**Background**

Small metal shops weld sheet and frames with hand-held lasers. The seams vary, and the welder stands close to the beam. A specialist maker of laser equipment wants a floor-standing six-axis robot arm with a laser welding head, to sell through dealers alongside its laser sources and control cabinets. It is a middle-priced product, so cost matters, but the arm must hold a seam.

**Goals**

- Reach 1.5 m from the swing axis to the wrist centre, and carry 10 kg at the tool mount, welding head included.
- Swing through at least 300°. Move the three main axes at 150°/s or more.
- Repeat a position within ±0.1 mm at the wrist.
- Turn the head ±180° about its mounting axis.
- Weave the beam at least 4 mm wide, in patterns the user can choose.
- Bring filler wire and shielding gas to the weld, and show the operator the weld point.
- Let the user change an optic spoiled by spatter within 5 minutes, at the machine.
- Let a dealer's fitter replace a motor and reset its zero with hand tools and one simple gauge.

**Constraints**

- 300 robots a year.
- At most 230 kg complete, lifted by a shop crane. The foot, with its connector, fits a floor area of 600 x 650 mm.
- Spatter, metal dust and dripping water. Grease must stay inside.
- The arm holds its pose when power fails. If a main axis runs away at full speed, the main structure must survive.
- The laser's fibre has a QBH plug and carries 1.5 kW at 1064 nm. Its moving bends should keep a 200 mm radius.
- Tool mount to ISO 9409-1-50-4-M6. Water and gas come in 6 mm tube.
- The cabinet supplies six 220 V three-phase motor feeds, 24 V and 5 V.

# The design

## What the brief loads

Full stretch with 10 kg at the flange is the worst static case. It loads the shoulder (J2), the elbow (J3) and the bearing that carries the forearm (J4). The swing axis (J1) carries no weight moment, so acceleration sets its drive. A runaway axis sets the stops. The fibre, hoses and wire must follow all six axes.

## Reaching 1.5 m without overloading the shoulder

**1. J2 stands 170 mm in front of J1.** The lower arm is 680 mm. The forearm is 700 mm long and sits 140 mm above J3, so its effective length is √(700² + 140²) = 714 mm. Reach is 170 + 680 + 714 = 1,564 mm, less 1 mm because J3 stops 4° short of straight. With J2 on the swing axis, a 1.5 m reach would need 1,500 mm of links instead of 1,394. The payload alone would then add 98 N x 0.106 m = 10 N m, and J2 has no such reserve.

**2. The J3 motor sits in the elbow.** A parallel link could keep it at the shoulder. The motor weighs 3.2 kg and costs J2 only 3.2 x 9.81 x 0.68 = 21 N m, while a link adds a rod and bearings and limits the swing.

**3. Iron up to the elbow, aluminium beyond it.** Base, turret and lower arm are ductile iron. Elbow, forearm and wrist are A356, since every kilogram there loads J2. The lower arm stands to one side of the forearm, so the load twists it. It is therefore a closed hollow section with 6 mm walls, not an open channel.

## Six drives

**4. Each rating is the lower of reducer and motor.** I take 80 % efficiency for the cycloidal units and 65 % for the strain wave units, including any belt.

| Axis | Load | Reducer, N m | Motor through gearing, N m | Speed |
|---|---|---|---|---|
| J1 | acceleration | 490 | 6.4 x 126.9 x 0.8 = 650 | 190°/s |
| J2 | 597 N m, estimated | 600 | 6.4 x 121 x 0.8 = 619 | 173°/s |
| J3 | 206 N m, estimated | 245 | 2.4 x 137 x 0.8 = 263 | 223°/s |
| J4 | 10 kg up to 0.38 m off axis | 39 | 0.64 x 100 x 0.65 = 42 | 250°/s |
| J5 | 10 kg up to 0.33 m off axis | 34 | 42 | 270°/s |
| J6 | 10 kg up to 0.20 m off axis | 24 | 0.32 x 100 x 0.65 = 21 | 336°/s |

J1's unit would be too small for J2. Every motor has a brake and an absolute encoder.

**5. The J4 bearing limits acceleration.** It is rated for 258 N m of tilting and carries an estimated 121 N m at rest. The controller therefore holds J1, J2 and J3 to 11, 7.5 and 15 rad/s² alone, or 4, 4 and 6 together. J2 needs 3.02 / 7.5 = 0.4 s to reach full speed. A larger unit would need a larger elbow.

**6. J1 is hollow, with its motor 98 mm to one side.** A motor on the axis would push the harness outside, where a 330° swing would wind it up. Here a 30 mm harness rises through a 52 mm bore. No weight takes up J1's gear play, so that is kept to 0.14 mm at the teeth. At the wrist it gives 0.14 / 78 / 32.54 x 1,564 = 0.086 mm, or ±0.043 mm.

## Surviving a runaway

**7. The stops are cheap parts that give way.**
- J1: a lug meets a 20 mm pin of 42CrMo4, which bends and is driven out.
- J2: two polyurethane buffers, 40 x 63 mm, work at 126 mm radius. Each must take an estimated 470 J within half its length.
- J3: an S355 pin in a polyurethane sleeve takes the blow.

## Weaving the beam and seeing the weld

**8. Two scanner mirrors, not a spinning wedge.** A wedge draws only circles. Two mirrors draw lines, circles and eights. Each swings ±0.36° and turns the beam by twice that. At a focal length of 200 mm the weave is 2 x 200 x tan 0.72° = 5.0 mm.

**9. The last mirror is dichroic.** It turns the laser down and lets the camera above look along the beam. Focus lies 15.5 mm below the nozzle, where the filler wire also aims.

**10. Window and focusing lens sit in drawers.** Two M3 screws release each one. Coding pins keep them from being swapped.

## Cables inside, fibre outside

**11. Motor leads run mostly inside the links, and in conduits past J2 and J3; the head's services run in an outer bundle.** Fibre, water, gas, wire liner and head cable are clipped at turret and elbow, slide through a ring on the forearm, and are gripped beside the fibre plug. A 200 mm bend needs the two legs of the loop over the head 400 mm apart. In the drawn pose they are 232 mm apart, so the loop bends at 112 mm. That keeps it close to the arm, but costs a special fibre and restricted wrist travel. Before the robot is sold, the bundle needs a new path with no moving bend under 200 mm, since a fibre that breaks at 1.5 kW can burn someone.

## Making 300 a year

- **Links and forearm covers:** sand-cast, round cores where needed, then milled. The volume carries patterns but hardly die-casting tools. Shapes need draft, even walls and 3 mm of stock on seats.
- **Floor plate, bottom cover, electrics box:** laser-cut, and bent where needed.
- **Input gears:** 16MnCr5, turned, hobbed, slotted, case-hardened and ground in the bore. Each bore ends in a groove that frees the slotting tool.
- **Flanges, tubes, pulleys:** turned, with related seats cut in one chucking where they must run true.
- **Head blocks:** milled from 6061 and anodised.
- **Bought:** motors, reducers, bearings, seals, belts, optics, scanners, camera, plugs and buffers.

## Assembly and service

1. Fit bearing, seal and J1 reducer to the turret. Lower it onto the base and screw the reducer from below.
2. Fit cable tube, harness and bottom cover, dowel the base to the floor plate, then add the connector panel and J1 motor.
3. Fit the J2 reducer, flange and motor. Hang on the lower arm with its stops.
4. Add the elbow, J3 motor and J4 unit, draw the harness's two trunk cables through the lower arm, fit the electrics box, plug in its leads and close it.
5. Build forearm and wrist together, screw them on, then fit the J5 and J6 motors, the J5 belt, leads and covers.
6. Build the head on a clean bench and mount it.
7. Lay the bundle, grease, set zeros and focus, and weld a sample.

Every axis has a pair of 6 mm notches. One blade dropped through both sets its zero.

Each brake leaves with its motor, so the arm is laid on its stops before the J2 or J3 motor comes out. The fitter sets J4 and J5 to zero, drives J2 back to −70° and J3 down to 85°, and releases their two brakes from the cabinet, one at a time. The arm sinks the last 1.5° and 0.3° and stays there by its weight. Lower arm, elbow, forearm with wrist, and payload press J2 onto its buffer with an estimated (21 x 0.31 + 20 x 0.59 + 15 x 0.08 − 10 x 0.39) x 9.81 = 153 N m. The forearm and wrist alone press J3 onto its pin with 15 x 9.81 x 0.56 = 82 N m. If an axis no longer drives, a sling from the shop crane holds the arm instead.

## Check against the brief

The changes named below are not yet in the model: it still has the bundle's old path, an open cable tube and no locking pins.

- **Reach 1.5 m:** met, 1.56 m.
- **Payload 10 kg:** to be tested. J2 has 3 N m in hand, with the load at the flange; a load further out gets less. At the wrist 3 / (9.81 x 1.39) = 0.22 kg more bundle uses that up, so J2's load must be summed again with the new path.
- **Swing 300°:** met, 330°; fibre and hoses need slack beyond the turret's clip.
- **150°/s:** met for short spells; the slowest main axis does 173°/s, with its motor above the rated 3,000 rpm and its acceleration limited.
- **±0.1 mm:** to be tested. J1's gear play alone takes ±0.043 mm. The reducer's own play comes on top: the usual 1 arcminute would be 0.00029 x 1,564 = 0.45 mm. Unless its maker states far less, J1 must approach each point from one side.
- **Head turn ±180°:** missed. The fibre loop allows −75° to +90°, and 0° to +90° with the wrist more than 35° up. J5 is held to ±70°. The bundle's new path must leave slack for the full turn, which a mock-up has to show.
- **Weave 4 mm:** met, 5.0 mm on two axes.
- **Chosen patterns:** to be tested; they depend on the head board's software.
- **Wire and gas:** to be tested; guide and nozzle are fitted, but the wire feeder is not part of this design.
- **View of the weld:** to be tested; the camera needs a monitor, which is not part of this design.
- **Optic change in 5 minutes:** to be tested.
- **Zero setting:** met by the notches on all six axes.
- **Motor change:** missed for a J2 or J3 that no longer drives, to be tested for the rest; the J6 motor comes out only after the head and its reducer. Before the J2 or J3 motor comes out, the arm must lie on its stops or hang in a sling, or it falls on the fitter. An axis that no longer drives therefore takes the shop crane besides hand tools. That stays open: J2 and J3 need locking pins, or the buyer must allow the crane. The head must be propped before the J4 or J5 motor comes out, as it drops too.
- **230 kg:** met on an estimate of 187 kg; the first robot must be weighed. Three M10 lifting points serve the crane.
- **600 x 650 mm:** met, 490 x 581 mm with the connector.
- **Dirt, water and grease:** O-rings and lip seals are in place, and the well round the J1 reducer drains. Tightness is to be tested. The cable tube is open at the top, in an open turret, so drips and dust can reach the connector box; it needs a boot round the harness.
- **Pose held without power:** a brake on every axis; holding torque to be tested.
- **Runaway:** to be tested. The buffer supplier must confirm 470 J. Half a buffer stops J2 within 31.5 / 126 = 0.25 rad, at 3.02² / (2 x 0.25) = 18 rad/s² or more. At full stretch that tilts the J4 bearing with 121 + 18 x 17 = 427 N m, against 258 rated. Its maker must confirm that it survives this, and the blows at the stiffer stops of J1 and J3, or J4 needs a larger unit.
- **Fibre radius 200 mm:** missed. The loop has 112 mm, and an estimated 75 to 90 mm occurs beside the clips with J2 far forward. Until the bundle's path is changed, the fibre must be rated for that.
- **1.5 kW laser:** QBH socket and water-cooled head fitted; heating to be tested.
- **Tool mount, tubes and cabinet supply:** met, with four M6 on a 50 mm circle, 6 mm push-in fittings, six 220 V motors, 24 V for brakes and head, and 5 V for encoders.
- **Middle price:** not costed; parts and labour must be priced for 300 a year before release.

design.py (build123d, millimetres) builds the pieces and their assembly, and ends with product, the parts list, where each made piece names the folder of its shop programs. Its other words: bodies: what moves as one, the first standing still; joins: how the copies of a body hold; joints: a tree, each at 0 in the pose drawn; couples: gears, screws, belts and cables; cables: drawn only; order: each copy with the way it comes from, and how far; show: about six seconds of the product at work; stands: false if it is held, hung or bolted down; mounted: what a wall, door or bench holds; carries: the load of its use; yearly: how many are made in a year; spec: the ratings, loads, sizes and flows of such a product; drives: what moves each axis; tools: tool points with their payload. Part 1 of 6:

FILE: design.py
"""Six-axis laser welding robot, 1.5 m reach, 10 kg, with a wobble head."""

import math
from bisect import bisect
from functools import cache
from itertools import accumulate
from typing import NamedTuple

from build123d import *


# ---------------------------------------------------------------- skeleton
PLATE_W, PLATE_L, PLATE_T, PLATE_Y = 490, 540, 16, -28  # the plate reaches further in front
SHOULDER_Y, SHOULDER_Z = -170, 450  # J2 from the middle of the foot
ARM_L = 680  # J2 to J3
ELBOW_RISE = 140  # J3 to J4
FOREARM_L = 700  # J3 to the wrist centre
FLANGE_L = 105  # wrist centre to the tool flange
POSE_J2, POSE_J3, POSE_J5 = -5, 2, 45  # forward and down are positive

FIT = 0.03  # comes off every pilot and spigot
WIDE_FIT = 0.1  # and off those over 100
TIGHT = 0.02  # the interference of a bearing's seat
PIN_TIGHT, PIN_PLAY = 0.015, 0.01  # a diamond pin's shank over its size (n6), and its head under it (g6)
SHANK_D = {4: 3, 5: 3, 6: 4, 8: 6, 10: 6}  # a diamond pin is stepped: its head stands on the face, shut in by the blind hole over it
SLIP = 0.1  # a drilled hole over the bright bar that a set screw holds in it
LEAD = 0.5  # lead-in chamfer
CORD, SQUEEZED = 2, 1.6  # an O-ring, free and in its seat
STOCK = 3  # machining stock on castings
DRAFT = 1.5
SLOPE = math.tan(math.radians(DRAFT))
LEAST_SLOPE = 0.019  # on tall cast faces
PITCH = {3: 0.5, 4: 0.7, 5: 0.8, 6: 1, 8: 1.25, 10: 1.5, 12: 1.75, 16: 2}
CLEAR = {3: 3.4, 4: 4.5, 5: 5.5, 6: 6.6, 8: 9, 10: 11, 12: 13.5, 16: 17.5}
HEAD_D = {3: 5.5, 4: 7, 5: 8.5, 6: 10, 8: 13, 10: 16, 12: 18, 16: 24}  # ISO 4762
KEY_AF = {3: 2.5, 4: 3, 5: 4, 6: 5, 8: 6, 10: 8, 12: 10, 16: 14}
SINK_D = {3: 6.5, 4: 8, 5: 10, 6: 11, 8: 15, 10: 18, 12: 20, 16: 32}
POINT = 140  # drills
MARK_W = 6  # the blade gauge that sets the zeros
UP = (Align.CENTER, Align.CENTER, Align.MIN)
DOWN = (Align.CENTER, Align.CENTER, Align.MAX)


class Holes(NamedTuple):
    """A pattern of holes. They enter at face, whose normal points out of the metal."""

    face: Plane
    at: list
    d: float  # the hole, or the thread
    depth: float
    kind: str = "through"  # through, blind, tap, tap through, ream, ream through
    sink: tuple = ()  # counterbore: diameter, depth
    pitch: float = 0  # of a fine thread


class Bore(NamedTuple):
    """A round seat with a flat floor. It is sunk from face, and has a lead-in there."""

    face: Plane
    d: float
    depth: float
    lead: float = LEAD


class Mark(NamedTuple):
    """A zero notch, sunk from face along its x. With an axis at zero, the gauge drops into the notches of both links at once."""

    face: Plane
    length: float
    depth: float

    @property
    def slot(self):
        return oblong(self.length, MARK_W, 2.2)


def flat(z, way=1, x=0, y=0):
    return Plane((x, y, z), (1, 0, 0), (0, 0, way))


def across(x, way=1, y=0, z=0):
    return Plane((x, y, z), (0, 1, 0), (way, 0, 0))


def along(y, way=1, x=0, z=0):
    return Plane((x, y, z), (1, 0, 0), (0, way, 0))


def polar(r, angle):
    return r * math.cos(math.radians(angle)), r * math.sin(math.radians(angle))


def beside(angle, r, off):
    """The point at r along a ray, and off to the left of it."""
    (x, y), (u, v) = polar(r, angle), polar(off, angle + 90)
    return x + u, y + v


def ring(pcd, n, start=0):
    return [polar(pcd / 2, start + 360 * k / n) for k in range(n)]


def grid(w, h, x=0, y=0):
    return [(x + i * w / 2, y + j * h / 2) for i, j in ((1, 1), (-1, 1), (-1, -1), (1, -1))]


def oblong(w, h, r, x=0, y=0):
    return [(*p, r) for p in grid(w, h, x, y)]


def passing(face, at, m, depth, sunk=0):
    """Clearance holes for screws of thread m."""
    return Holes(face, at, CLEAR[m], depth, "through", (SINK_D[m], sunk) if sunk else ())


# ---------------------------------------------------------------- bought drives
class Servo(NamedTuple):
    frame: float
    pilot: float
    pilot_l: float
    pcd: float
    m: int  # flange screws
    flange_t: float
    shaft: float
    shaft_l: float
    key: float
    key_l: float
    end_m: int  # thread in the shaft's end
    stator_l: float
    brake_l: float
    cap_d: float
    length: float
    plug_d: float


class Cycloid(NamedTuple):
    """Measured along the axis from the output face, toward the motor."""

    flange_d: float
    flange: tuple
    body_d: float
    body: tuple
    hub_d: float
    bore: float
    case_pcd: float
    case_n: int
    case_m: int
    out_pcd: float
    out_n: int
    out_m: int
    out_depth: float
    module: float
    gear: tuple  # where the first spur stage lies
    teeth: tuple  # input gear, driven gear
    dowel: float  # in the output, on its bolt circle
    backlash: float = 0.06  # of the module, off the input gear, whose teeth are hardened after hobbing
    own_backlash: float = 0.06  # and off the unit's own gears


class Wave(NamedTuple):
    """Measured along the axis from the flange's seat, toward the output."""

    flange_d: float
    flange_t: float
    pcd: float
    n: int
    m: int
    body_d: float
    depth: float
    out_z: float
    out_d: float
    out_pcd: float
    out_n: int
    out_m: int
    in_z: float
    in_d: float
    in_pcd: float
    shaft: float
    bore: float


SERVO_130 = Servo(130, 110, 5, 145, 8, 12, 22, 35, 6, 22, 6, 108, 26, 94, 178, 24)
SERVO_80 = Servo(80, 70, 3, 90, 6, 8, 19, 32, 6, 20, 5, 82, 28, 74, 135, 14)
SERVO_60 = Servo(60, 50, 3, 70, 5, 7, 14, 28, 5, 18, 5, 50, 26, 56, 95, 10)
SERVO_40 = Servo(40, 30, 2.5, 46, 4, 5, 8, 25, 3, 14, 3, 52, 26, 38, 96, 0)
CYCLOID_50 = Cycloid(222, (34, 58), 182, (10, 78), 160, 66, 208, 8, 8, 128, 8, 10, 20, 2, (82, 96), (20, 78), 8, 0.05, 0.02)  # no weight takes up its play
CYCLOID_60 = Cycloid(183, (26, 48), 160, (20, 61), 140, 26, 172, 16, 6, 100, 6, 12, 22, 1, (62, 69.5), (20, 60), 8)
CYCLOID_25 = Cycloid(133, (16, 32), 113, (12, 54), 94, 22, 123, 16, 5, 72, 6, 10, 18, 0.6, (55, 62), (20, 68), 6)
WAVE_25 = Wave(115, 9, 102, 12, 4, 90, 27.5, 21, 76, 57, 12, 4, -33.5, 42, 35.5, 35, 29)
WAVE_20 = Wave(95, 8, 84, 12, 3, 74, 25.5, 19, 62, 46, 8, 4, -31.5, 34, 27.5, 26, 21)
WAVE_17 = Wave(79, 10, 71, 6, 4, 58, 4, 27, 40, 23, 6, 4, -8, 20, 0, 20, 8)
OUTPUT_DOWEL_DEPTH = 10  # in the cycloidal units
WAVE_PROUD = 3  # the output stands so far out of its housing
BUFFER_D, BUFFER_L, BUFFER_STUD = 40, 63, (8, 10)  # a buffer stops J2 and its motor from full speed, stretched and loaded, within half its length
STOP_PIN_D, STOP_PIN_TIGHT = 20, 0.03  # the pins of J1 and J3 bear the drive's peak; in a crash they bend, spare the castings, and are renewed
STOP_SLEEVE = (STOP_PIN_D - 0.5, 26, 50)  # stretched over the pin of J3: bore, outside, length
PINS_J1, PINS = 32.54, 40  # reduction of the cycloidal stages
RATIO_J4, RATIO_J5, RATIO_J6 = 50, 80, 100  # of the strain wave units
J4_TILT = 258  # N m: the rating of the bearing in the J4 unit
BELT_PITCH, BELT_W, BELT_BACK, BELT_PLD = 5, 9, 1.1, 0.57  # HTD 5M
GROOVE_W, GROOVE_DEPTH = 3.2, 2.2
MOTOR_TEETH, J4_TEETH, J5_TEETH = 24, 48, 30
J4_BELT, J5_BELT = 70, 130  # teeth


def pitch_r(teeth):
    return teeth * BELT_PITCH / (2 * math.pi)


def centres(belt, teeth):
    """How far apart a belt of so many teeth holds the motor's pulley and the driven one."""
    r1, r2, c = pitch_r(MOTOR_TEETH), pitch_r(teeth), 100
    for _ in range(20):
        a = math.asin((r2 - r1) / c)
        c = (belt * BELT_PITCH - r1 * (math.pi - 2 * a) - r2 * (math.pi + 2 * a)) / (2 * math.cos(a))
    return c


def motor_holes(servo):
    return ring(servo.pcd, 4, 45)


def case_holes(unit, start=0):
    return ring(unit.case_pcd, unit.case_n, start + 180 / unit.case_n)


def output_holes(unit):
    return ring(unit.out_pcd, unit.out_n, 180 / unit.out_n)


def output_dowel(face, unit, depth, kind="ream through"):
    return Holes(face, [(unit.out_pcd / 2, 0)], unit.dowel, depth, kind)


def for_shank(holes):
    """The seat of a diamond pin, under a hole for its head."""
    return holes._replace(d=SHANK_D[holes.d])


def for_pair(holes):
    """The seats of a round dowel and a diamond pin, under two holes of one size."""
    return holes._replace(at=holes.at[:1]), for_shank(holes._replace(at=holes.at[1:]))


def flange_holes(unit):
    return ring(unit.pcd, unit.n, 180 / unit.n)


def ring_seat(face, d):
    """The step at the mouth of a pilot bore that holds an O-ring."""
    return Bore(face, d + 5.4, SQUEEZED, 0)


def case_seat(face, unit):
    """The pilot bore of a reducer's case; an O-ring lies on its floor."""
    return Bore(face, unit.body_d, unit.body[1] - unit.flange[1] + SQUEEZED, 1)


def stop_lug(angle, way, half, corners):
    """The lug that a stop, half thick to each side, meets squarely when it stands at angle: corners along the stop's ray, and from its face into the lug."""
    return [(*beside(angle, r, way * (half + off)), *round_) for r, off, *round_ in corners]


def clip_middle(d):
    """The middle of a P-clip for a bundle of d, from its screw."""
    return -d / 2 - 8.5, 0, d / 2 + 2.8


# ---------------------------------------------------------------- floor plate and base
FOOT_W, FOOT_T, FOOT_BOLTS = 304, 24, grid(250, 250)
ANCHOR_D = 18
ANCHORS = [*grid(376, 430, 0, PLATE_Y), (0, PLATE_Y - 245), *grid(410, 180, 0, PLATE_Y)[:3]]  # all lie beside the foot
RELIEF_W, RELIEF_H = 60, 3  # in the middle of the foot's sides
DRUM_R, DRUM_H, DRUM_WALL = 150, 165, 7
BOX_W, BOX_Y, BOX_H, BOX_R = 304, (146, 244), 128, 22
BOX_WALL, BOX_FLOOR = 8, 12
CONDUIT_D, BUNDLE_D, SLEEVE_D, HARNESS_D, LEADS_D = 28, 30, 36, 30, 16
DECK = (50, 62)
DECK_BOSS_R, J1_Z, DECK_UNDER = 92, 66, 46  # the carrier's seat, and the face under it
TUBE_D, TUBE_BORE, TUBE_TOP = 60, 52, 197  # it ends under the J1 motor
COVER_D, COVER_T, COVER_SUNK = 284, 2, 5
PANEL_W, PANEL_H, PANEL_T, PANEL_Y, PANEL_Z = 226, 104, 4, 245, 66
WINDOW_W, WINDOW_H = 196, 76
J1_MOTOR_ANGLE, J1_MOTOR_Z = 76, 200
J1_CENTRES = CYCLOID_50.module * sum(CYCLOID_50.teeth) / 2
J1_MOTOR = polar(J1_CENTRES, J1_MOTOR_ANGLE)
J1_RANGE, J1_OVERRUN = 165, 1  # the stop touches so far past the range
J1_STOP_R, J1_STOP_Z, J1_STOP_H = 125, 64, 58  # the pin stands opposite the J1 motor
J1_STOP_BOSS, J1_STOP_UNDER = 44, 16  # its boss, and where that ends under the deck
J1_STOP = flat(J1_STOP_Z, 1, *polar(J1_STOP_R, J1_MOTOR_ANGLE + 180))
WEEP_ANGLES, WEEP_D = (150, 190), 8  # they drain the well round the reducer
SOCKET_X, BOARD_X = -28, 68  # on the panel

PLATE_TAPS = Holes(flat(PLATE_T), FOOT_BOLTS, 16, PLATE_T, "tap through")
FOOT_HOLES = passing(flat(FOOT_T), FOOT_BOLTS, 16, FOOT_T, 4.5)
CARRIER_SEAT = Bore(flat(J1_Z + 5), CYCLOID_50.hub_d, 5, 1)
CARRIER_HOLES = passing(flat(DECK_UNDER, -1), output_holes(CYCLOID_50), 10, J1_Z - DECK_UNDER)
TUBE_SEAT = Bore(flat(DECK_UNDER, -1), TUBE_D, J1_Z - DECK_UNDER)
TUBE_TAPS = Holes(flat(DECK_UNDER, -1), ring(76, 4, 45), 4, 8, "tap")
COVER_SEAT = Bore(flat(0, -1), COVER_D + 2, COVER_SUNK + COVER_T, 0)
COVER_TAPS = Holes(flat(COVER_SUNK + COVER_T, -1), ring(262, 4, 45), 4, 9, "tap")
PANEL_TAPS = Holes(along(PANEL_Y, z=PANEL_Z), grid(PANEL_W - 14, PANEL_H - 14), 4, 12, "tap through")
J1_STOP_SEAT = Holes(J1_STOP, [(0, 0)], STOP_PIN_D, 40, "ream")
J1_STOP_DRIFT = Holes(flat(J1_STOP_UNDER, -1, J1_STOP.origin.X, J1_STOP.origin.Y), [(0, 0)], 8, 6)  # a bent pin is driven out through it
FOOT_PINS = [(138, -95), (-138, 95)]
PLATE_DOWELS, FOOT_DOWELS = for_pair(Holes(flat(PLATE_T), FOOT_PINS, 10, PLATE_T, "ream through")), Holes(flat(0, -1), [(x, -y) for x, y in FOOT_PINS], 10, 12, "ream")
CARRIER_DOWEL = for_shank(output_dowel(flat(J1_Z), CYCLOID_50, J1_Z - DECK_UNDER))
WEEPS = [Holes(Plane((*polar(DRUM_R, angle), DECK[1] + WEEP_D / 2 + 0.5), (0, 0, 1), (*polar(1, angle), 0)), [(0, 0)], WEEP_D, 20) for angle in WEEP_ANGLES]
BASE_MARK = Mark(flat(DRUM_H, 1, 7 - DRUM_R), 16, 4)
BASE_CLIP_TAP = Holes(flat(DECK_UNDER, -1), [(-clip_middle(HARNESS_D)[0], -76)], 6, 12, "tap")
EARTH_TAP = Holes(flat(DECK_UNDER, -1), [(-32, -72)], 5, 11, "tap")
CLIP_SPACERS = (3, 35)  # under the clips in the base, and in the turret and the box

# ---------------------------------------------------------------- turret
TURRET_R, TURRET_WALL, TURRET_Z, TURRET_FLOOR, TURRET_PARTING = 162, 7, 168, 180, 210
SHELF_Z = 243  # the wall is low where the lower arm swings
BULGE, BULGE_ANGLE = 30, 62  # room for the J1 motor
SPOUT = [(250, 0), (298, 7), (345, 31), (378, 68), (410, 92), (440, 100)]  # height, and how far the wall leans out to the shoulder
SPOUT_WALL = [(TURRET_PARTING, TURRET_WALL), (345, 26)]  # height and thickness: the wall grows inward to carry the shoulder
SPOUT_LIP = [(-2, -194), (20, -187), (56, -171), (56, -220), (-2, -220)]  # blunts the wall under the shoulder motor
RIM_ANGLE = 53  # the rim falls in this direction
RIM = [(-260, 440), (-205, 416), (-137, 372), (-99, 351), (-41, 330), (25, 313), (101, 299), (200, 290)]
UPRIGHT_X = (-64, -52)
UPRIGHT = [(-290, 170), (-290, 450), (-170, 450), (-72, 470), (-45, 372, 120), (60, 318, 200), (200, 290), (200, 170)]
J2_RANGE, J2_OVERRUN = (-70, 95), 1.5
HORN_R, HORN_X, HORN_T = 126, -42, 26  # a horn on the lower arm carries the two buffers: their axis, and its thickness
J2_LUG_X, J2_LUG_W, J2_LUG_TAILS = HORN_X + 1, 38, (-25, 0)  # both lugs run on under the ring, into the spout's wall
J2_LUGS = [stop_lug(90 + end + way * J2_OVERRUN, way, HORN_T / 2 + BUFFER_L, [(tail, 0), (146, 0, 2), (145, 22, 12), (tail, 64)])
           for end, way, tail in zip(J2_RANGE, (-1, 1), J2_LUG_TAILS)]
J1_LUG, J1_LUG_WEB = ([beside(J1_MOTOR_ANGLE + way * (180 - J1_RANGE - J1_OVERRUN), J1_STOP_R + r, -way * STOP_PIN_D / 2) + (2,)
                       for way, r in ((1, inner), (1, 9), (-1, 9), (-1, inner))] for inner in (-8, -18))  # under the pinion; a web ties it to the reducer's boss
J1_LUG_Z = 106
RING_R, RING_X = 102, (-64, -5)
RIB_Y, RIB_OUT, RIB_Z, RIB_W = (-46, 46), (181, 190), (196, 282), 22
BOSS_R, PINION_ROOM, PINION_BOSS = 115, 48, 62  # under the floor
GEAR_ROOM_D, GEAR_ROOM_Z = 170, 166
J1_BEARING, J1_SEAL = (80, 100, 10), (TUBE_D, 80, 8)  # bore, outside, width
J1_BEARING_Z, J1_SEAL_Z, NECK_Z = 168, 182, 196
LUG_Y, LUG_X, LUG_Z = -50, -196, (204, 238)  # carries the bundle's clip
EYE_R, EYE_ANGLE, EYE_Z, EYE_BOSS, EYE_SPOTS = 166, 25, 292, 27, (36, 34, 29)  # each seat lets its eye turn right round
EYE_AT = polar(EYE_R, EYE_ANGLE)
SHELF_EYE_R, SHELF_EYE_ANGLE = 146, 128  # three lifting points stand round the centre of gravity
RING_EYE_X, NIPPLE_Y = -16, 55  # on top of the shoulder, where an eye is screwed in only for lifting
OUTLET_Y, OUTLET_Z, OUTLET_D = -88, 274, 25  # the harness leaves here
FITTING_HOLES = [(-25, 0), (25, 0)]  # of the conduit's fittings
J2_X, J2_MOTOR_X = -84, 42  # the reducer's output face; the motor's flange

CASE_Z = J1_Z + CYCLOID_50.flange[1]
CASE_SEAT = Bore(flat(CASE_Z, -1), CYCLOID_50.body_d, 21, 0)
CASE_TAPS = Holes(flat(CASE_Z, -1), case_holes(CYCLOID_50, -J1_MOTOR_ANGLE), 8, 18, "tap")
J1_BEARING_SEAT = Bore(flat(GEAR_ROOM_Z, -1), J1_BEARING[1] + FIT, J1_BEARING_Z + J1_BEARING[2] - GEAR_ROOM_Z)  # the outer ring stands still under its load, and slides in
J1_RELIEF = Bore(flat(J1_BEARING_Z + J1_BEARING[2], -1), 92, 3, 0)
J1_SEAL_SEAT = Bore(flat(J1_SEAL_Z - 1, -1), J1_SEAL[1], J1_SEAL[2] + 1)
J1_NECK = Bore(flat(J1_SEAL_Z + J1_SEAL[2], -1), TUBE_D + 4, 10, 0)
J1_MOTOR_FACE = flat(J1_MOTOR_Z, 1, *J1_MOTOR)
J1_MOTOR_SEAT = Bore(J1_MOTOR_FACE, SERVO_130.pilot, 7, 0)
J1_PINION_ROOM = Bore(J1_MOTOR_FACE, PINION_ROOM, 62, 0)
J1_MOTOR_TAPS = Holes(J1_MOTOR_FACE, motor_holes(SERVO_130), 8, 15, "tap")
J1_MOTOR_PAD = oblong(SERVO_130.frame + 4, SERVO_130.frame + 4, 10.5)
DRAINS = Holes(flat(TURRET_FLOOR), [polar(128, angle) for angle in (150, 210, 320)], 8, TURRET_FLOOR - TURRET_Z)
EYE_TAPS = [Holes(face, [(0, 0)], 10, 19, "tap") for face in (flat(EYE_Z, 1, *EYE_AT), flat(SHELF_Z - STOCK, 1, *polar(SHELF_EYE_R, SHELF_EYE_ANGLE)),
                                                               flat(SHOULDER_Z + RING_R + 5, 1, RING_EYE_X, SHOULDER_Y))]
J1_NIPPLE = Holes(flat(TURRET_FLOOR), [polar(70, 320)], 6, TURRET_FLOOR - GEAR_ROOM_Z, "tap through")  # grease goes in here
J1_VENT = Holes(flat(TURRET_FLOOR), [polar(76, 180)], 10, TURRET_FLOOR - GEAR_ROOM_Z, "tap through", pitch=1)  # and out here
TURRET_CLIP_TAP = Holes(across(UPRIGHT_X[1], 1, clip_middle(HARNESS_D)[0], 256), [(0, 0)], 6, 14, "tap through")
J2_CASE_X, MOTOR_FLANGE_D, MOTOR_SPIGOT = J2_X + CYCLOID_60.flange[1], 190, 150
J2_FLANGE_SEAT = Bore(across(RING_X[0], -1, SHOULDER_Y, SHOULDER_Z), CYCLOID_60.flange_d + 1, J2_CASE_X - RING_X[0])
J2_SEAT = case_seat(across(J2_CASE_X, -1, SHOULDER_Y, SHOULDER_Z), CYCLOID_60)
J2_GEAR_ROOM = Bore(J2_SEAT.face, MOTOR_SPIGOT, RING_X[1] - J2_CASE_X, 0)
J2_FACE = across(RING_X[1], 1, SHOULDER_Y, SHOULDER_Z)
J2_CASE_TAPS = Holes(J2_SEAT.face, case_holes(CYCLOID_60), CYCLOID_60.case_m, 15, "tap")
J2_FLANGE_TAPS = Holes(J2_FACE, ring(175, 8, 22.5), 6, 12, "tap")
J2_NIPPLE = Holes(flat(SHOULDER_Z + RING_R - 9, 1, RING_EYE_X, SHOULDER_Y + NIPPLE_Y), [(0, 0)], 6, 8, "tap")
J2_GREASE_WAY = J2_NIPPLE._replace(d=4, depth=45, kind="through")
OUTLET = Holes(across(UPRIGHT_X[0], -1, OUTLET_Y, OUTLET_Z), [(0, 0)], OUTLET_D, 16)
OUTLET_PAD, BOND_AT = oblong(102, 50, 10.5, 11, -5.5), 48  # the lead that earths the lower arm starts beside the fitting
OUTLET_TAPS = Holes(OUTLET.face, FITTING_HOLES, 5, UPRIGHT_X[1] - UPRIGHT_X[0], "tap through")
TURRET_EARTH_TAP = OUTLET_TAPS._replace(at=[(BOND_AT, 0)])
TURRET_MARKS = [Mark(flat(TURRET_Z, -1, 11 - TURRET_R), 30, 3), Mark(across(RING_X[0], -1, SHOULDER_Y + 5 - RING_R, SHOULDER_Z), 18, 4)]  # J1 and J2
LUG_FACE, LUG_PAD = flat(LUG_Z[1], 1, LUG_X, LUG_Y), oblong(52, 70, 10.5)
LUG_END = LUG_X + 3  # the gate is milled off here
LUG_TAP = Holes(flat(LUG_Z[1]), [(LUG_X + 14, LUG_Y)], 6, 12, "tap")

# ---------------------------------------------------------------- lower arm: x across, y back, z from J2 to J3
ARM_PLANE = Plane((0, 0, 0), (0, 0, 1), (0, 1, 0))
ARM_ROWS = [(-94, -108, -68, -94, 94, 6, 0), (5, -113, -68, -94, 94, 6, 0), (55, -135, -68, -89, 86, (4.5, 7), 0),
            (110, -150, -67, -80, 70, (3.4, 7), 0), (170, -153, -62, -72, 58, (3, 7), 0), (245, -149, -54, -64, 50, (3, 7), 0),
            (320, -143, -49, -58, 47, (3, 7), 0), (420, -141, -52, -55, 47, (3, 7), 0), (520, -143, -63, -55, 50, (3.2, 7), 0),
            (595, -143, -73, -61, 60, (4, 7), 0), (640, -130, -76, -70, 70, (5, 6), 0), (675, -118, -77, -74, 74, 6, 0),
            (754, -112, -77, -74, 74, 6, 0)]
ARM_ENDS = dict(start=(94, "y"), end=(74, "y"))
ARM_WALL, ARM_HOLLOW = 6, (72, 622)
ARM_PLATES, ARM_PADS = (-104, -100), (-67, -75)  # the faces under the screw heads, and round the reducers
J3_X, J3_MOTOR_X = -80, 34
ARM_PORTS = ((-106, 58, 190, -115), (-97, 50, 420, 150))  # x, y, z and turn: the harness goes in and out at the back
PORT_PAD, PORT_D = 66, 36
HORN_TIP = across(HORN_X + 19, z=HORN_R + 3)  # the gate is milled off here
HORN = [(-74, HORN_R - 20), (HORN_X + 4, HORN_R - 20, 12), (HORN_X + 22, HORN_R - 11, 3), (HORN_X + 22, HORN_R + 17, 3), (-70, HORN_R + 30)]  # x and z
HORN_RIB = (-84, 44)  # inside, from wall to wall behind the horn: its back, and its width
J3_STOP_R, J3_STOP_X, J3_STOP_BOSS = 98, -64, 40  # the elbow's stop pin: a crash squeezes its sleeve and bends it

J2_HUB_SEAT = Bore(across(ARM_PADS[0]), CYCLOID_60.hub_d, ARM_PADS[0] - J2_X, 1)
J3_HUB_SEAT = Bore(across(ARM_PADS[1], z=ARM_L), CYCLOID_25.hub_d, ARM_PADS[1] - J3_X, 1)
J2_DISH = Bore(across(-160, -1), 126, 160 + ARM_PLATES[0], 0)
J3_DISH = Bore(across(-150, -1, z=ARM_L), 100, 150 + ARM_PLATES[1], 0)
J2_HUB_HOLES = passing(across(ARM_PLATES[0], -1), output_holes(CYCLOID_60), 12, J2_X - ARM_PLATES[0])
J3_HUB_HOLES = passing(across(ARM_PLATES[1], -1, z=ARM_L), output_holes(CYCLOID_25), 10, J3_X - ARM_PLATES[1])
HUB_PLUGS = [Holes(holes.face, [(0, 0)], 10, holes.depth, "tap through", pitch=1) for holes in (J2_HUB_HOLES, J3_HUB_HOLES)]
HUB_DOWELS = [for_shank(output_dowel(across(x, z=z), unit, holes.depth)) for x, z, unit, holes in ((J2_X, 0, CYCLOID_60, J2_HUB_HOLES), (J3_X, ARM_L, CYCLOID_25, J3_HUB_HOLES))]
ARM_MARKS = [Mark(across(ARM_PADS[0], 1, -90), 16, 8), Mark(across(ARM_PADS[1], 1, -69, ARM_L), 18, 8)]  # J2 and J3
PORT_TAPS = [Holes(Plane((x, y, z), (-math.sin(math.radians(turn)), 0, math.cos(math.radians(turn))), (0, 1, 0)), FITTING_HOLES, 5, 10, "tap") for x, y, z, turn in ARM_PORTS]
ARM_EARTH_TAP = PORT_TAPS[0]._replace(at=[(0, -25)])
PORT_FLAT = (PORT_PAD + 12, 10)  # long, and the cutter's diameter
BUFFER_TAPS = [Holes(along(way * HORN_T / 2, way, HORN_X, HORN_R), [(0, 0)], BUFFER_STUD[0], HORN_T, "tap through") for way in (1, -1)]  # the two ends of one hole
J3_STOP_SEAT = Bore(across(J3_STOP_X, z=ARM_L - J3_STOP_R), STOP_PIN_D, 30)

# ---------------------------------------------------------------- elbow: origin on J3, x across, y back, z up
BARREL_R, BARREL_X = 81, (J3_X + CYCLOID_25.flange[1], 60)
ROLL_R, ROLL_S = 63, (80, 147)  # round J4; s runs forward from J3
NECK = [(-40, 0), (-74, 22, 30), (-143, 92, 20), (-143, 135), (-85, 135), (-85, 84, 6), (10, 84, 40), (55, 45)]
NECK_W, NECK_POCKET = 46, [(-79, 42, 5), (-112, 76, 5), (-48, 76, 3)]
J3_RANGE, J3_OVERRUN = (-75, 85), (4, 0.3)  # downward the forearm would meet the lower arm 4.25 degrees past the range
J3_STOPS = [(270 - end + way * over, way, STOP_SLEEVE[1] / 2) for end, over, way in zip(J3_RANGE, J3_OVERRUN, (1, -1))]
J3_LUGS = [stop_lug(*J3_STOPS[0], [(70, -2.5), (112, -2.5, 4), (110, 18, 6), (52, 38)]),
           stop_lug(*J3_STOPS[1], [(70, -2.5), (112, -2.5, 4), (112, 18, 8), (98, 54), (64, 28)])]
J3_STOP_FLATS = [stop_lug(*stop, oblong(54, 22, 10.5, 110, -11)) for stop in J3_STOPS]  # the lugs' faces are milled
J3_WEB_X = 15  # the back of the web under the motor: its holes stay blind
PAD_Z, POST_AT, POST_D, POST_H = ELBOW_RISE + 65, (30, -95), 14, 252
J4_S = 129  # the reducer's seat
J4_OUT = J4_S + WAVE_25.out_z
CASE_X, CASE_H, CASE_S, CASE_CORNER = (-172, 128), 104, -54, 40  # the black box
TRAY_T, HOOD_T, TAB_L = 3, 1.5, 24
J4_MOTOR_X, J4_MOTOR_S, J4_BELT_S = -centres(J4_BELT, J4_TEETH), 46, 67.5
BRIDGE_W, BRIDGE_H, BRIDGE_T, BRIDGE_GAP = 64, 90, 7, 62
BRIDGE_HOLES, SHIFT = grid(36, 74), 2  # the slots let the motor move so far each way
M12_PLUG, M12_THREAD = (20, 46.5), (12, 1, 8.5)  # IEC 61076-2-101 and -111: across, and high over its socket; its thread
M23_PLUG, M23_THREAD = (26, 52, 44), (23, 1, 10)  # angled: across, up to its bend, and its arm; its thread
SOCKET_PITCH, BLOCK_T, BLOCK_RIM = (28, 32), 20, 13  # a finger passes between the rows of plugs
JUNCTION_AT = (67, 32)  # x and s of the plug block, whose sockets face up
MOTOR_SOCKETS = [((k - 1.5) * SOCKET_PITCH[0], way * SOCKET_PITCH[1] / 2) for k in range(4) for way in (-1, 1)]  # from the left: the wrist's encoders, the wrist's motors, J4, J3
TRUNK_SOCKETS = [(-40, 51), (-5, 51)]  # power and signal
LEADS_CLIP_AT = (clip_middle(LEADS_D)[0], 46)  # it takes the twist of J4 off the plugs
CLIP_AT, CLIP_MIDDLE = (-108, 0), clip_middle(BUNDLE_D)  # the bundle's clip, on the back of the box
CLIP_POST, CLIP_POST_AT = (24, 16, 60), (-128, CASE_S + HOOD_T + 8)  # it carries that clip from inside
INLET_AT, GLAND_AT, EARTH_AT = (-146, -10), [(88, -30), (106, -10)], (-56, -42)  # x and s in the box's floor

J3_FACE = across(BARREL_X[0], -1)
J3_SEAT = case_seat(J3_FACE, CYCLOID_25)
J3_CASE_TAPS = Holes(J3_FACE, case_holes(CYCLOID_25), CYCLOID_25.case_m, 16, "tap")
J3_NIPPLE = Holes(along(BARREL_R - 7, x=6, z=-25), [(0, 0)], 6, 8, "tap")  # under the stop lug
J3_GREASE_WAY = J3_NIPPLE._replace(d=4, depth=33, kind="through")
J3_WELL = Bore(across(BARREL_X[1]), 124, BARREL_X[1] - J3_MOTOR_X, 1)
J3_MOTOR_SEAT = Bore(across(J3_MOTOR_X), SERVO_80.pilot, J3_MOTOR_X - J3_WEB_X + STOCK, 0)
J3_MOTOR_TAPS = Holes(J3_MOTOR_SEAT.face, motor_holes(SERVO_80), 6, 12, "tap")
J4_SHROUD = Bore(along(-ROLL_S[1], -1, z=ELBOW_RISE), WAVE_25.flange_d + 2, ROLL_S[1] - J4_S)
J4_SEAT = Bore(along(-J4_S, -1, z=ELBOW_RISE), WAVE_25.body_d, 29)
J4_TAPS = Holes(J4_SEAT.face, flange_holes(WAVE_25), 4, 13, "tap")
ROLL_BORE = 60  # as cast
TRAY_TAPS = Holes(along(-ROLL_S[0], z=ELBOW_RISE), [(x, way * y) for x, y in ((42, 28), (-48, 14)) for way in (1, -1)], 5, 11, "tap")  # outside the belt, and between its spans
POST_TAP = Holes(flat(PAD_Z), [POST_AT], 10, 17, "tap")
ELBOW_MARKS = [Mark(across(BARREL_X[0], -1, 3 - BARREL_R), 14, 4), Mark(along(-ROLL_S[1], -1, 2 - ROLL_R, ELBOW_RISE), 14, 4)]  # J3 and J4

# ---------------------------------------------------------------- forearm: origin on J4 above J3, x across, y up, z forward
LINK_PLANE = Plane((0, 0, 0), (0, 0, 1), (1, 0, 0))
COLLAR_R, COLLAR_Z, COLLAR_NECK = 61, (163, 174), 95
TUBE_ROWS = [(168, -45, 45, -45, 45, 2, 0), (230, -44, 44, -44, 44, 2, 0), (290, -44, 44, -45, 45, 2, 0), (325, -45, 45, -52, 52, 2.4, 0),
             (352, -46, 46, -63, 63, 3.2, 0), (380, -47, 47, -68, 68, 4, 0)]
FORK_X, FORK_GAP, FORK_ROOT = 72, 50.5, 628
FORK = [(342, 50, 26), (580, 55, 200), (FOREARM_L, 52)]  # half the outline: along, high, corner; it ends round the wrist centre
FORK_ROOM = [(358, 39, 14), (612, 39, 14)]
LID = [(346, 47, 24), (FOREARM_L, 49)]
LID_H, LID_WALL, LID_RIM, LID_FLANGE, GASKET_T = 23, 4, 10, 6, 1
GASKET_FITTED = 0.8 * GASKET_T
LID_HOLES = [(y * way, z) for y, z in ((45, 420), (46.5, 530), (47, 640)) for way in (1, -1)] + [(0, 349), (0, FOREARM_L + 46)]
LID_EAR_D, LID_EAR_H = 12, 9
J5_X = 49  # the reducer's seat
J5_OUT = J5_X - WAVE_20.out_z
J5_MOTOR_X, J5_BELT_X = 61, 82.5
J5_MOTOR_Z = FOREARM_L - centres(J5_BELT, J5_TEETH)
SLED_L, SLED_H, SLED_T, SLED_HOLES = 112, 68, 6, grid(44, 92)  # the J5 motor's plate
SLED_FLOOR = 6  # the tube's hollow keeps so far under that plate's seat
HOUSING_D, HOUSING_FLANGE = 62, 78  # the bearing's housing in the other cheek
BAY_X, WRIST_PLUGS_Z = J5_MOTOR_X - 12, 513  # the floor of the motor's room, and the plug block on it
J6_SOCKETS = grid(SOCKET_PITCH[1], SOCKET_PITCH[1])  # the two leads from the elbow, and the two to the J6 motor
J6_LEAD_D, COIL_X, COIL_R, COIL_TURNS = 4, (-82, -87), (17, 31), 2  # those two lie under the cover like a clock spring
COIL_CLIP_D, COIL_CLIP_Y, COIL_CLIP_Z = 2 * J6_LEAD_D, 29, 630  # it holds their outer end
STRAP_Y, STRAP_Z, STRAP_W, STRAP_T, GUIDE_AT = 52.5, 620, 28, 4, -146  # the strap on top carries the ring that the bundle slides in

COLLAR_SEAT = Bore(flat(COLLAR_Z[0], -1), 80, 4)
COLLAR_HOLES = passing(flat(COLLAR_Z[1]), ring(107, 8, 22.5), 5, COLLAR_Z[1] - COLLAR_Z[0])
COLLAR_DOWEL = Holes(COLLAR_SEAT.face, [(53.5, 0)], 5, COLLAR_HOLES.depth, "ream through")
J5_SEAT = Bore(across(FORK_X, z=FOREARM_L), WAVE_20.body_d, FORK_X - J5_X)
J5_FLANGE_HOLES = passing(J5_SEAT.face, flange_holes(WAVE_20), 3, FORK_X - J5_X, 5)
HOUSING_SEAT = Bore(across(-FORK_X, -1, z=FOREARM_L), HOUSING_D, 30)
HOUSING_TAPS = Holes(HOUSING_SEAT.face, ring(70, 4, 45), 3, 8, "tap")
SLED_ROOM = oblong(SLED_H + 2, SLED_L + 8, 6.2)
SLED_TAPS = Holes(across(J5_MOTOR_X, z=J5_MOTOR_Z), SLED_HOLES, 5, 12, "tap through")
LID_SCREW_HOLES = passing(flat(LID_H), LID_HOLES, 4, LID_H, LID_H - LID_FLANGE)
LID_TAPS = [Holes(across(FORK_X * way, way), [(y, z * way) for y, z in LID_HOLES], 4, 9, "tap") for way in (1, -1)]
WRIST_PLUGS_HOLES = passing(across(FORK_X, z=WRIST_PLUGS_Z), [(-9, 0), (9, 0)], 4, FORK_X - BAY_X)
COIL_CLIP_TAP = Holes(across(-FORK_X, -1, COIL_CLIP_Y + clip_middle(COIL_CLIP_D)[0], COIL_CLIP_Z), [(0, 0)], 6, 12, "tap")
STRAP_TAPS = Holes(along(STRAP_Y, z=STRAP_Z), [(-30, 0), (-55, 0)], 5, 11, "tap")
STRAP_PAD = oblong(76, STRAP_W + 2, 6.2, -52)
FORK_MARK = Mark(flat(FOREARM_L + FORK[-1][1], 1, -FORK_GAP), 14, 5)  # J5

# ---------------------------------------------------------------- wrist: origin at its centre, x across, z toward the flange
WRIST_ROWS = [(-63, -30, 30, -29, 29, 4, 0), (-44, -32, 32, -30, 30, 4, 0), (-20, -37, 37, -31, 31, 4, 0), (5, -39, 39, -32, 32, 3.6, 0),
              (25, -40, 40, -35, 35, 2.8, 0), (42, -41.5, 41.5, -39, 39, 2.1, 0), (57, -42, 42, -41.5, 41.5, 2, 0)]
WRIST_END, WRIST_FACE, WRIST_SIDE = (10, "flat"), 54, 32
WRIST_ROOM = (46, 50, -57)  # across, high, and where it ends
LEAD_GROOVE, J6_PLUG = (5, 16, -14), (7, 14, 16, 32)  # the J6 motor's leads pass here: deep, wide, end; their plug on the motor: high, wide, from, to
BUSH_L, BUSH_HOLES = 9, [(2.6, 0), (-2.6, 0)]  # a rubber bush in the trunnion grips them, and keeps them off the metal
J5_BEARING, J5_BEARING_X = (30, 42, 7), -38
WAVE_WASHER, V_RING = (35, 41.6, 0.5, 2), (50, 60, 7)  # bore, outside, sheet, height as fitted; shaft, outside, width as fitted
J6_Z, J6_MOTOR_Z = 62, 43  # the reducer's seat; the motor's flange
J6_OUT = J6_Z + WAVE_17.out_z
J6_SHAFT_END = J6_MOTOR_Z + SERVO_40.shaft_l - J6_Z

J5_HUB_SEAT = Bore(across(WRIST_SIDE), WAVE_20.out_d, WRIST_SIDE - J5_OUT)
J5_HUB_HOLES = Holes(across(-WRIST_SIDE, -1), output_holes(WAVE_20), CLEAR[4], WRIST_SIDE + J5_OUT, "through", (7.5, WRIST_SIDE + J5_OUT - 4))
TRUNNION_BORE, TRUNNION_LEAD = Holes(across(J5_BEARING_X - J5_BEARING[2] - 1, -1), [(0, 0)], 20, 26), 1.5  # for the bush, and its lead-in
J6_SEAT = Bore(flat(WRIST_FACE), 60, WRIST_FACE - J6_MOTOR_Z + 1)
J6_TAPS = Holes(flat(WRIST_FACE), flange_holes(WAVE_17), 4, 9, "tap")
WRIST_MARK = Mark(flat(WRIST_FACE, 1, -43), 12, 5)  # J5 and J6

# ---------------------------------------------------------------- tool flange, in the wrist's frame, and bracket, with its corner at the origin
ISO_D, ISO_PILOT, ISO_HOLES, ISO_DOWEL = 63, 31.5, ring(50, 4, 45), [(0, 25)]  # ISO 9409-1-50-4-M6
SPACER_L = 42
BRACKET_W, BRACKET_T, BRACKET_LEGS, BRACKET_ANGLE = 100, 16, (84, 124), 35
BRACKET_RISE = 47  # from J6 to the corner
BRACKET_Z = FLANGE_L + SPACER_L + BRACKET_T

LEG = Vector(0, math.sin(math.radians(BRACKET_ANGLE)), -math.cos(math.radians(BRACKET_ANGLE)))  # down the bracket's lower leg
BRACKET_FACE = Plane(LEG * BRACKET_RISE, (1, 0, 0), (0, LEG.Z, -LEG.Y))
BRACKET_BACK = Plane(BRACKET_FACE.offset(-BRACKET_T).origin, (-1, 0, 0), -BRACKET_FACE.z_dir)
MOUNT_AT, MOUNT_PINS = grid(24, 90, 0, 67), [(-12, 45), (12, 85)]  # x and z, at the head's back
STAY_X, STAY_Z, STAY_T = (-119, -25), (65, 120), 4
GRIP = (STAY_X[0] + STAY_T + clip_middle(SLEEVE_D)[2], -30, 270)  # the stay grips the bundle beside the fibre's plug: the whole loop over the head is slack for the wrist

BRACKET_HOLES = passing(BRACKET_FACE, ISO_HOLES, 6, BRACKET_T, 7)
BRACKET_SEAT = Bore(BRACKET_BACK, ISO_PILOT, 5)
BRACKET_DOWEL = Holes(BRACKET_BACK, ISO_DOWEL, 6, 8, "ream")
MOUNT_HOLES = passing(along(BRACKET_T), [(x, -z) for x, z in MOUNT_AT], 5, BRACKET_T, 5)
MOUNT_DOWELS = Holes(along(0, -1), MOUNT_PINS, 5, 8, "ream")
SPARE_HOLES = passing(along(BRACKET_T), [(-34, -14), (34, -14)], 6, BRACKET_T)  # for a wider head
STAY_TAPS = Holes(along(BRACKET_T), [(STAY_X[1] - 11, -STAY_Z[0] - 10), (STAY_X[1] - 11, 10 - STAY_Z[1])], 5, 10, "tap")

# ---------------------------------------------------------------- head: origin on the beam, x across, y back, z up
BODY_X, BODY_Y, BODY_Z = (-21, 21), (-21, 42), (-8, 127)
SCAN_X, SCAN_Y, SCAN_Z, SCAN_CORNER = (-85, -21), (-33, 30), (20, 122), 12
BEAM_Z, BEAM_IN, BEAM_D = 90, (-52, -16), 16  # the beam crosses at this height, and comes in here
OPTIC_D, OPTIC_T, MIRROR = 20, 3, (26, 24, 2)
SLOT_W, SLOT_H, SLOT_END, DRAWER_Z, DRAWER_SCREWS = 29, 9, 14, (22, 48), [(-17.6, 0), (17.6, 0)]
CODING, CODING_D = [(-8, -8.5), (8, -8.5)], 3  # a pin lets each drawer into its own slot only, and one way up
MIRROR_WALL = BEAM_Z + MIRROR[2] * math.sqrt(2)
MIRROR_POCKET = [(-17, 68, 4.2), (17, 68, 4.2), (17, MIRROR_WALL - 17, 4.2), (-17, MIRROR_WALL + 17, 4.2)]
LEAD_POCKET, LEAD_POCKET_DEPTH, LEAD_Z = (36, 35, 5.2, -54, 54.5), 12, 47  # wide, high, corner, x, z: all leads lie here, walled off from the beam
SCANNER_D, SCANNER_L, SCANNER_BACK, SCANNER_FLAT = 25, 26, 12, 1  # a shoulder sets its depth, and a flat its turn
WOBBLE_MIRROR, WOBBLE_ROOM, BEAM_STOP = (20, 14, 1.5), 22, 14  # at 45 degrees a mirror takes all that the inlet passes
BEAM_RING = 22  # O-rings seal the beam's way from block to block
PORT_W, PORT_H, PORT_T, PORT_Z, PORT_HOLES = 40, 64, 2, 89, [(0, -27), (0, 27)]  # the lid over the fixed mirror
BEZEL_W, BEZEL_H, BEZEL_T, BEZEL_AT, BEZEL_HOLES = 60, 68, 15, (-54, 87), grid(53, 60)
BEZEL_ROOM, SCREEN, SCREEN_Y, APRON = (46, 60, 13), (34, 24), 6, (20, 8)  # the step under the display, long and thick, shuts the leads' pocket
BEZEL_PANEL, BEZEL_PROUD = oblong(46, 52, 2, 0, 2), 2  # a raised field round the display
HEAD_BOARD, HEAD_BOARD_HOLES, BOARD_T, SPACER_H = (42, 56), [(17, 24), (-17, -10)], 1.6, 3

HEAD_SOCKETS = [(0, -22), (-11, -22), (11, -22)]  # supply and the two scanners, on its back
DISPLAY_SOCKET, DISPLAY_PLUG = (-16, 6), (4.5, 1.5)  # side entry, 3 high in the 6.4 under the display; its wires leave along the board, so far on and so high
C_MOUNT, LENS_H = (25.4, 25.4 / 32, 4), 13  # 1 inch, 32 threads, and its length
TOWER_W, TOWER_H, TOWER_HOLES, CAMERA_W = 38, 68, [(13.5, 13.5), (-13.5, -13.5)], 44
COLLIMATOR_H, QBH_H, PLUG_H = 43, 60, 60
SNOUT_L, NOZZLE_L, NOZZLE_BORE = 94, 34, (9.5, 11.5)  # tip and root: with both mirrors at their ends, the edge of the beam is 4 and 5.1 from the axis
COLLIMATOR_F, FOCUS_F = 60, 200  # focal lengths
SILICA = 1.45  # its index at 1064 nm
FOCUS_Z = DRAWER_Z[1] + 0.5 - FOCUS_F
WOBBLE = 0.36  # each mirror, each way: 5 across at the focus
LAMP_ARM, LAMP_ARM_AT, LAMP_X = (36, 26, 12), (8, 35), 28  # long, wide, thick; y and z
GOOSENECK = [(0, 0, 12), (0, 0, 45), (-12, -3, 110), (-21, -8, 180), (-24, -8, 280), (-41, -8, 345)]
GUIDE_TILT, GUIDE_TURN, GUIDE_Z, GUIDE_D, GUIDE_L, CLAMP_Z = 26, 141, 28, 10, 80, 97  # the filler wire passes the nozzle's tip and aims at the focus
CLAMP, CLAMP_SPAN, ROD_D, ROD_BEND, ROD_LEGS = (48, 18, 14), 30, 10, 25, (44, 56)
GUIDE = Pos(0, 0, FOCUS_Z) * Rot(0, 0, GUIDE_TURN) * Rot(0, GUIDE_TILT, 0)
ROD = GUIDE * Pos(0, CLAMP_SPAN, CLAMP_Z - 9)
ROD_TILT = math.radians(GUIDE_TILT)
ROD_KNEE = Vector(-ROD_BEND * (1 - math.cos(ROD_TILT)), 0, ROD_LEGS[0] + ROD_BEND * math.sin(ROD_TILT))
ROD_END = ROD_KNEE + Vector(-math.sin(ROD_TILT), 0, math.cos(ROD_TILT)) * ROD_LEGS[1]
ROD_TOP = (ROD * Pos(ROD_END)).position

FRONT, SCAN_FRONT = along(BODY_Y[0], -1), along(SCAN_Y[0], -1)
BEAM_DOWN = Holes(flat(BODY_Z[0], -1), [(0, 0)], BEAM_D, BODY_Z[1] - BODY_Z[0])
BEAM_ACROSS = Holes(across(BODY_X[0], -1, z=BEAM_Z), [(0, 0)], BEAM_D, 6)
SNOUT_TAP = Holes(BEAM_DOWN.face, [(0, 0)], 24, 9.5, "tap", pitch=1)
DRAWER_TAPS = Holes(FRONT, [(x, z) for z in DRAWER_Z for x, _ in DRAWER_SCREWS], 3, 7, "tap")
CODING_HOLES = Holes(FRONT, [(x, z + dz) for z, (x, dz) in zip(DRAWER_Z, CODING)], CLEAR[CODING_D], 6, "blind")
PORT_LID_TAPS = Holes(FRONT, [(x, PORT_Z + z) for x, z in PORT_HOLES], 3, 7, "tap")
TOWER_TAPS = Holes(flat(BODY_Z[1]), TOWER_HOLES, 4, 9, "tap")
GALLERY = Holes(flat(BODY_Z[1]), [(0, 30)], 6.8, 68, "blind")  # cooling water
GALLERY_TAP = Holes(GALLERY.face, GALLERY.at, 8, 10, "tap", pitch=1)
WATER_TAPS = Holes(across(BODY_X[1]), [(30, 100), (30, 66)], 5, BODY_X[1], "tap through")
GAS_TAP = Holes(across(BODY_X[1]), [(0, 11)], 5, BODY_X[1] - 6, "tap through")
LAMP_ARM_HOLES = [(-8.5, 0), (8.5, 0)]
LAMP_ARM_TAPS = Holes(across(BODY_X[1], 1, *LAMP_ARM_AT), LAMP_ARM_HOLES, 4, 8, "tap")
MOUNT_TAPS = Holes(along(BODY_Y[1]), MOUNT_HOLES.at, 5, 10, "tap")
BODY_DOWELS = for_pair(Holes(along(BODY_Y[1]), [(x, -z) for x, z in MOUNT_PINS], 5, 8, "ream"))
SCAN_SCREWS, SCAN_PINS = [(21, 45), (24, 112), (-16.5, 61)], [(21, 60), (21, 97)]  # y and z
SCAN_TAPS = Holes(across(BODY_X[0], -1), [(y, -z) for y, z in SCAN_SCREWS], 4, 9, "tap")
SCAN_DOWELS = for_pair(Holes(SCAN_TAPS.face, [(y, -z) for y, z in SCAN_PINS], 4, 6, "ream"))
SCAN_HOLES = passing(across(SCAN_X[0], -1), SCAN_TAPS.at, 4, SCAN_X[1] - SCAN_X[0], 12)
SCAN_PIN_HOLES = Holes(across(SCAN_X[1]), SCAN_PINS, 4, 6, "ream")
SCAN_EXIT = Holes(across(SCAN_X[1], z=BEAM_Z), [(0, 0)], BEAM_D, 24)
SCAN_ENTRY = Holes(flat(SCAN_Z[1]), [BEAM_IN], BEAM_STOP, 24)
COLLIMATOR_TAP = Holes(SCAN_ENTRY.face, [BEAM_IN], 24, 8.5, "tap", pitch=1)
SCANNER_SEATS = [Bore(across(SCAN_X[0], -1, BEAM_IN[1], BEAM_Z), SCANNER_D, BEAM_IN[0] - SCANNER_BACK - SCAN_X[0]),
                 Bore(flat(SCAN_Z[0], -1, BEAM_IN[0]), SCANNER_D, BEAM_Z - SCANNER_BACK - SCAN_Z[0])]
WOBBLE_ROOMS = [Holes(seat.face, [(0, 0)], WOBBLE_ROOM, seat.depth + SCANNER_BACK + 9, "blind") for seat in SCANNER_SEATS]
SCANNER_GRUBS = [Holes(face, [(0, 0)], 4, reach - SCANNER_D / 2 + SCANNER_FLAT, "tap through")
                 for face, reach in ((along(SCAN_Y[0], -1, -75, BEAM_Z), BEAM_IN[1] - SCAN_Y[0]), (along(SCAN_Y[1], 1, BEAM_IN[0], 66), SCAN_Y[1]))]
LEAD_HOLE = Holes(SCAN_FRONT, [(BEAM_IN[0], LEAD_Z - 4)], 10, 22)  # from behind the second scanner
SCAN_WATER = (-34, 17)  # x and y where two drillings meet, at the beam's height
SCAN_GALLERIES = [Holes(across(SCAN_X[0], -1, SCAN_WATER[1], BEAM_Z), [(0, 0)], 4.2, SCAN_WATER[0] - SCAN_X[0] + 2, "blind"),
                  Holes(flat(SCAN_Z[1], 1, *SCAN_WATER), [(0, 0)], 4.2, SCAN_Z[1] - BEAM_Z + 2, "blind")]
SCAN_WATER_TAPS = [gallery._replace(d=5, depth=6, kind="tap") for gallery in SCAN_GALLERIES]
RING_FACES = [SCAN_EXIT.face, flat(BODY_Z[1])]
BEZEL_FACE = along(SCAN_Y[0], -1, *BEZEL_AT)
BEZEL_TAPS = Holes(BEZEL_FACE, BEZEL_HOLES, 3, 6, "tap")
HEAD_BOARD_TAPS = Holes(BEZEL_FACE, HEAD_BOARD_HOLES, 3, 7, "tap")
HEAD_GLAND_TAPS = [Holes(across(SCAN_X[0], -1, y, LEAD_Z), [(0, 0)], 12, depth, "tap", pitch=1.5) for y, depth in ((-2, 20), (-23, 17))]  # the supply, and the first scanner's lead
ROD_SEAT = Holes(flat(SCAN_Z[0], -1, ROD_TOP.X, ROD_TOP.Y), [(0, 0)], ROD_D + SLIP, round(ROD_TOP.Z - SCAN_Z[0] + 1), "blind")
ROD_GRUB = Holes(along(SCAN_Y[1], 1, ROD_TOP.X, SCAN_Z[0] + 6), [(0, 0)], 4, SCAN_Y[1] - ROD_TOP.Y - 1, "tap through")

# ---------------------------------------------------------------- where the links stand
FOOT = Pos(0, 0, PLATE_T)
SHOULDER = FOOT * Pos(0, SHOULDER_Y, SHOULDER_Z)
ARM = SHOULDER * Rot(POSE_J2, 0, 0)
ELBOW = ARM * Pos(0, 0, ARM_L) * Rot(POSE_J3, 0, 0)
ROLL = ELBOW * Pos(0, 0, ELBOW_RISE) * Rot(90, 0, 0)
WRIST = ROLL * Pos(0, 0, FOREARM_L) * Rot(POSE_J5, 0, 0)
BRACKET = WRIST * Pos(0, BRACKET_RISE, BRACKET_Z) * Rot(-90 - BRACKET_ANGLE, 0, 0)
HEAD = BRACKET * Pos(0, -BODY_Y[1], 0)


# ---------------------------------------------------------------- lofted bodies
def section(x, y0, y1, z0, z1, n, mid, slope, side):
    """The outline across X at x: y0 to y1 wide at height mid, z0 to z1 high. n: 2 an ellipse, 3 full, 6 nearly square; (above, below) if they differ. Both halves lean in from mid by slope, the draft."""
    y, half, edges = (y0 + y1) / 2, (y1 - y0) / 2, []
    for high, power in zip((z1 - mid, z0 - mid), n if isinstance(n, tuple) else (n, n)):
        if abs(high) < 1e-6:
            edges.append(Edge.make_line((x, y1, mid), (x, y0, mid)))
            continue
        lean = min(slope * abs(high), 0.6 * half)
        turns = [k * math.pi / 400 for k in range(401)]
        rise = [abs(math.sin(t)) ** (2 / power) if 0 < k < 400 else 0 for k, t in enumerate(turns)]
        fine = [Vector(x, y + (half - lean * r) * math.copysign(abs(math.cos(t)) ** (2 / power), math.cos(t)), mid + high * r) for t, r in zip(turns, rise)]
        run = [0, *accumulate((b - a).length for a, b in zip(fine, fine[1:]))]
        spots = [(bisect(run, s := run[-1] * k / 12) - 1, s) for k in range(1, 12)]
        points = [fine[0], *(fine[i] + (fine[i + 1] - fine[i]) * ((s - run[i]) / (run[i + 1] - run[i])) for i, s in spots), fine[-1]]
        ways = [Vector(0, -lean, way * high).normalized() * (run[-1] / 12) for way in (1, -1)]
        edges.append(Edge.make_spline(points, ways, parameters=list(range(13)), scale=False))
    return Wire([edges[side < 0], Edge.make_line((x, y0, mid), (x, y1, mid))] if side else edges)


def rounded(s, depth, how):
    """Rows that close the end s over depth: a "dome", a barrel about "y" or "z" (which narrows at its tip, for draft), or "flat" with an edge of that radius."""
    x, y0, y1, z0, z1, n, mid = s
    y, out = (y0 + y1) / 2, []
    for f in (0.12, 0.2, 0.3, 0.4, 0.5, 0.6, 0.7, 0.8, 0.87, 0.93, 0.97, 0.99, 1):
        fy, fz = {"dome": (f, f), "y": (1, f), "z": (f, 1 - (1 - f) ** 4 * 1.3), "flat": (1, 1)}[how]
        edge = abs(depth) * (1 - f) * (how == "flat")
        out.append((x + depth * (1 - math.sqrt(1 - f * f)), y + (y0 - y) * fy + edge, y + (y1 - y) * fy - edge, mid + (z0 - mid) * fz + edge, mid + (z1 - mid) * fz - edge, n, mid))
    return out


def even(rows):
    """Rows at even steps, on curves that pass through the given ones and never overshoot them: a loft through uneven sections bulges."""
    flat = [(*r[:5], *(r[5] if isinstance(r[5], tuple) else (r[5], r[5])), r[6]) for r in rows]
    steps = [math.hypot(b[0] - a[0], max(abs(v - u) for u, v in zip(a[1:5], b[1:5]))) for a, b in zip(flat, flat[1:])]
    rates = [[(v - u) / h for u, v in zip(a, b)] for a, b, h in zip(flat, flat[1:], steps)]
    slopes = [rates[0], *([2 * p * q / (p + q) if p * q > 0 else 0 for p, q in zip(a, b)] for a, b in zip(rates, rates[1:])), rates[-1]]
    out, count = [], min(max(round(sum(steps) / 15), 20), 40)
    for i in range(count):
        s, k = i * sum(steps) / (count - 1), 0
        while k < len(steps) - 1 and s > steps[k]:
            s, k = s - steps[k], k + 1
        t, h = s / steps[k], steps[k]
        r = [(1 + 2 * t) * (1 - t) ** 2 * a + t * (1 - t) ** 2 * h * p + t * t * (3 - 2 * t) * b + t * t * (t - 1) * h * q for a, b, p, q in zip(flat[k], flat[k + 1], slopes[k], slopes[k + 1])]
        out.append((*r[:5], (r[5], r[6]), r[7]))
    return out


def laid(rows, wall, start, end, past):
    rows = [(*r[:5], r[5] if len(r) > 5 else 2.5, r[6] if len(r) > 6 else (r[3] + r[4]) / 2) for r in rows]
    if wall:
        slope = lambda k, i: (rows[min(k + 1, len(rows) - 1)][i] - rows[max(k - 1, 0)][i]) / (rows[min(k + 1, len(rows) - 1)][0] - rows[max(k - 1, 0)][0])
        rows = [(r[0], *(r[i] + wall * math.hypot(1, slope(k, i)) * (1 if i % 2 else -1) for i in range(1, 5)), *r[5:]) for k, r in enumerate(rows)]
    for way, how in ((1, start), (-1, end)):
        first, rest = (rows[0], rows[1:]) if way > 0 else (rows[-1], rows[-2::-1])
        first = (first[0] + way * (wall if how else -past * bool(wall)), *first[1:])
        rows = ((rounded(first, way * max(how[0] - wall, 1), how[1]) if how else [first]) + rest)[::way]
    return even(rows)
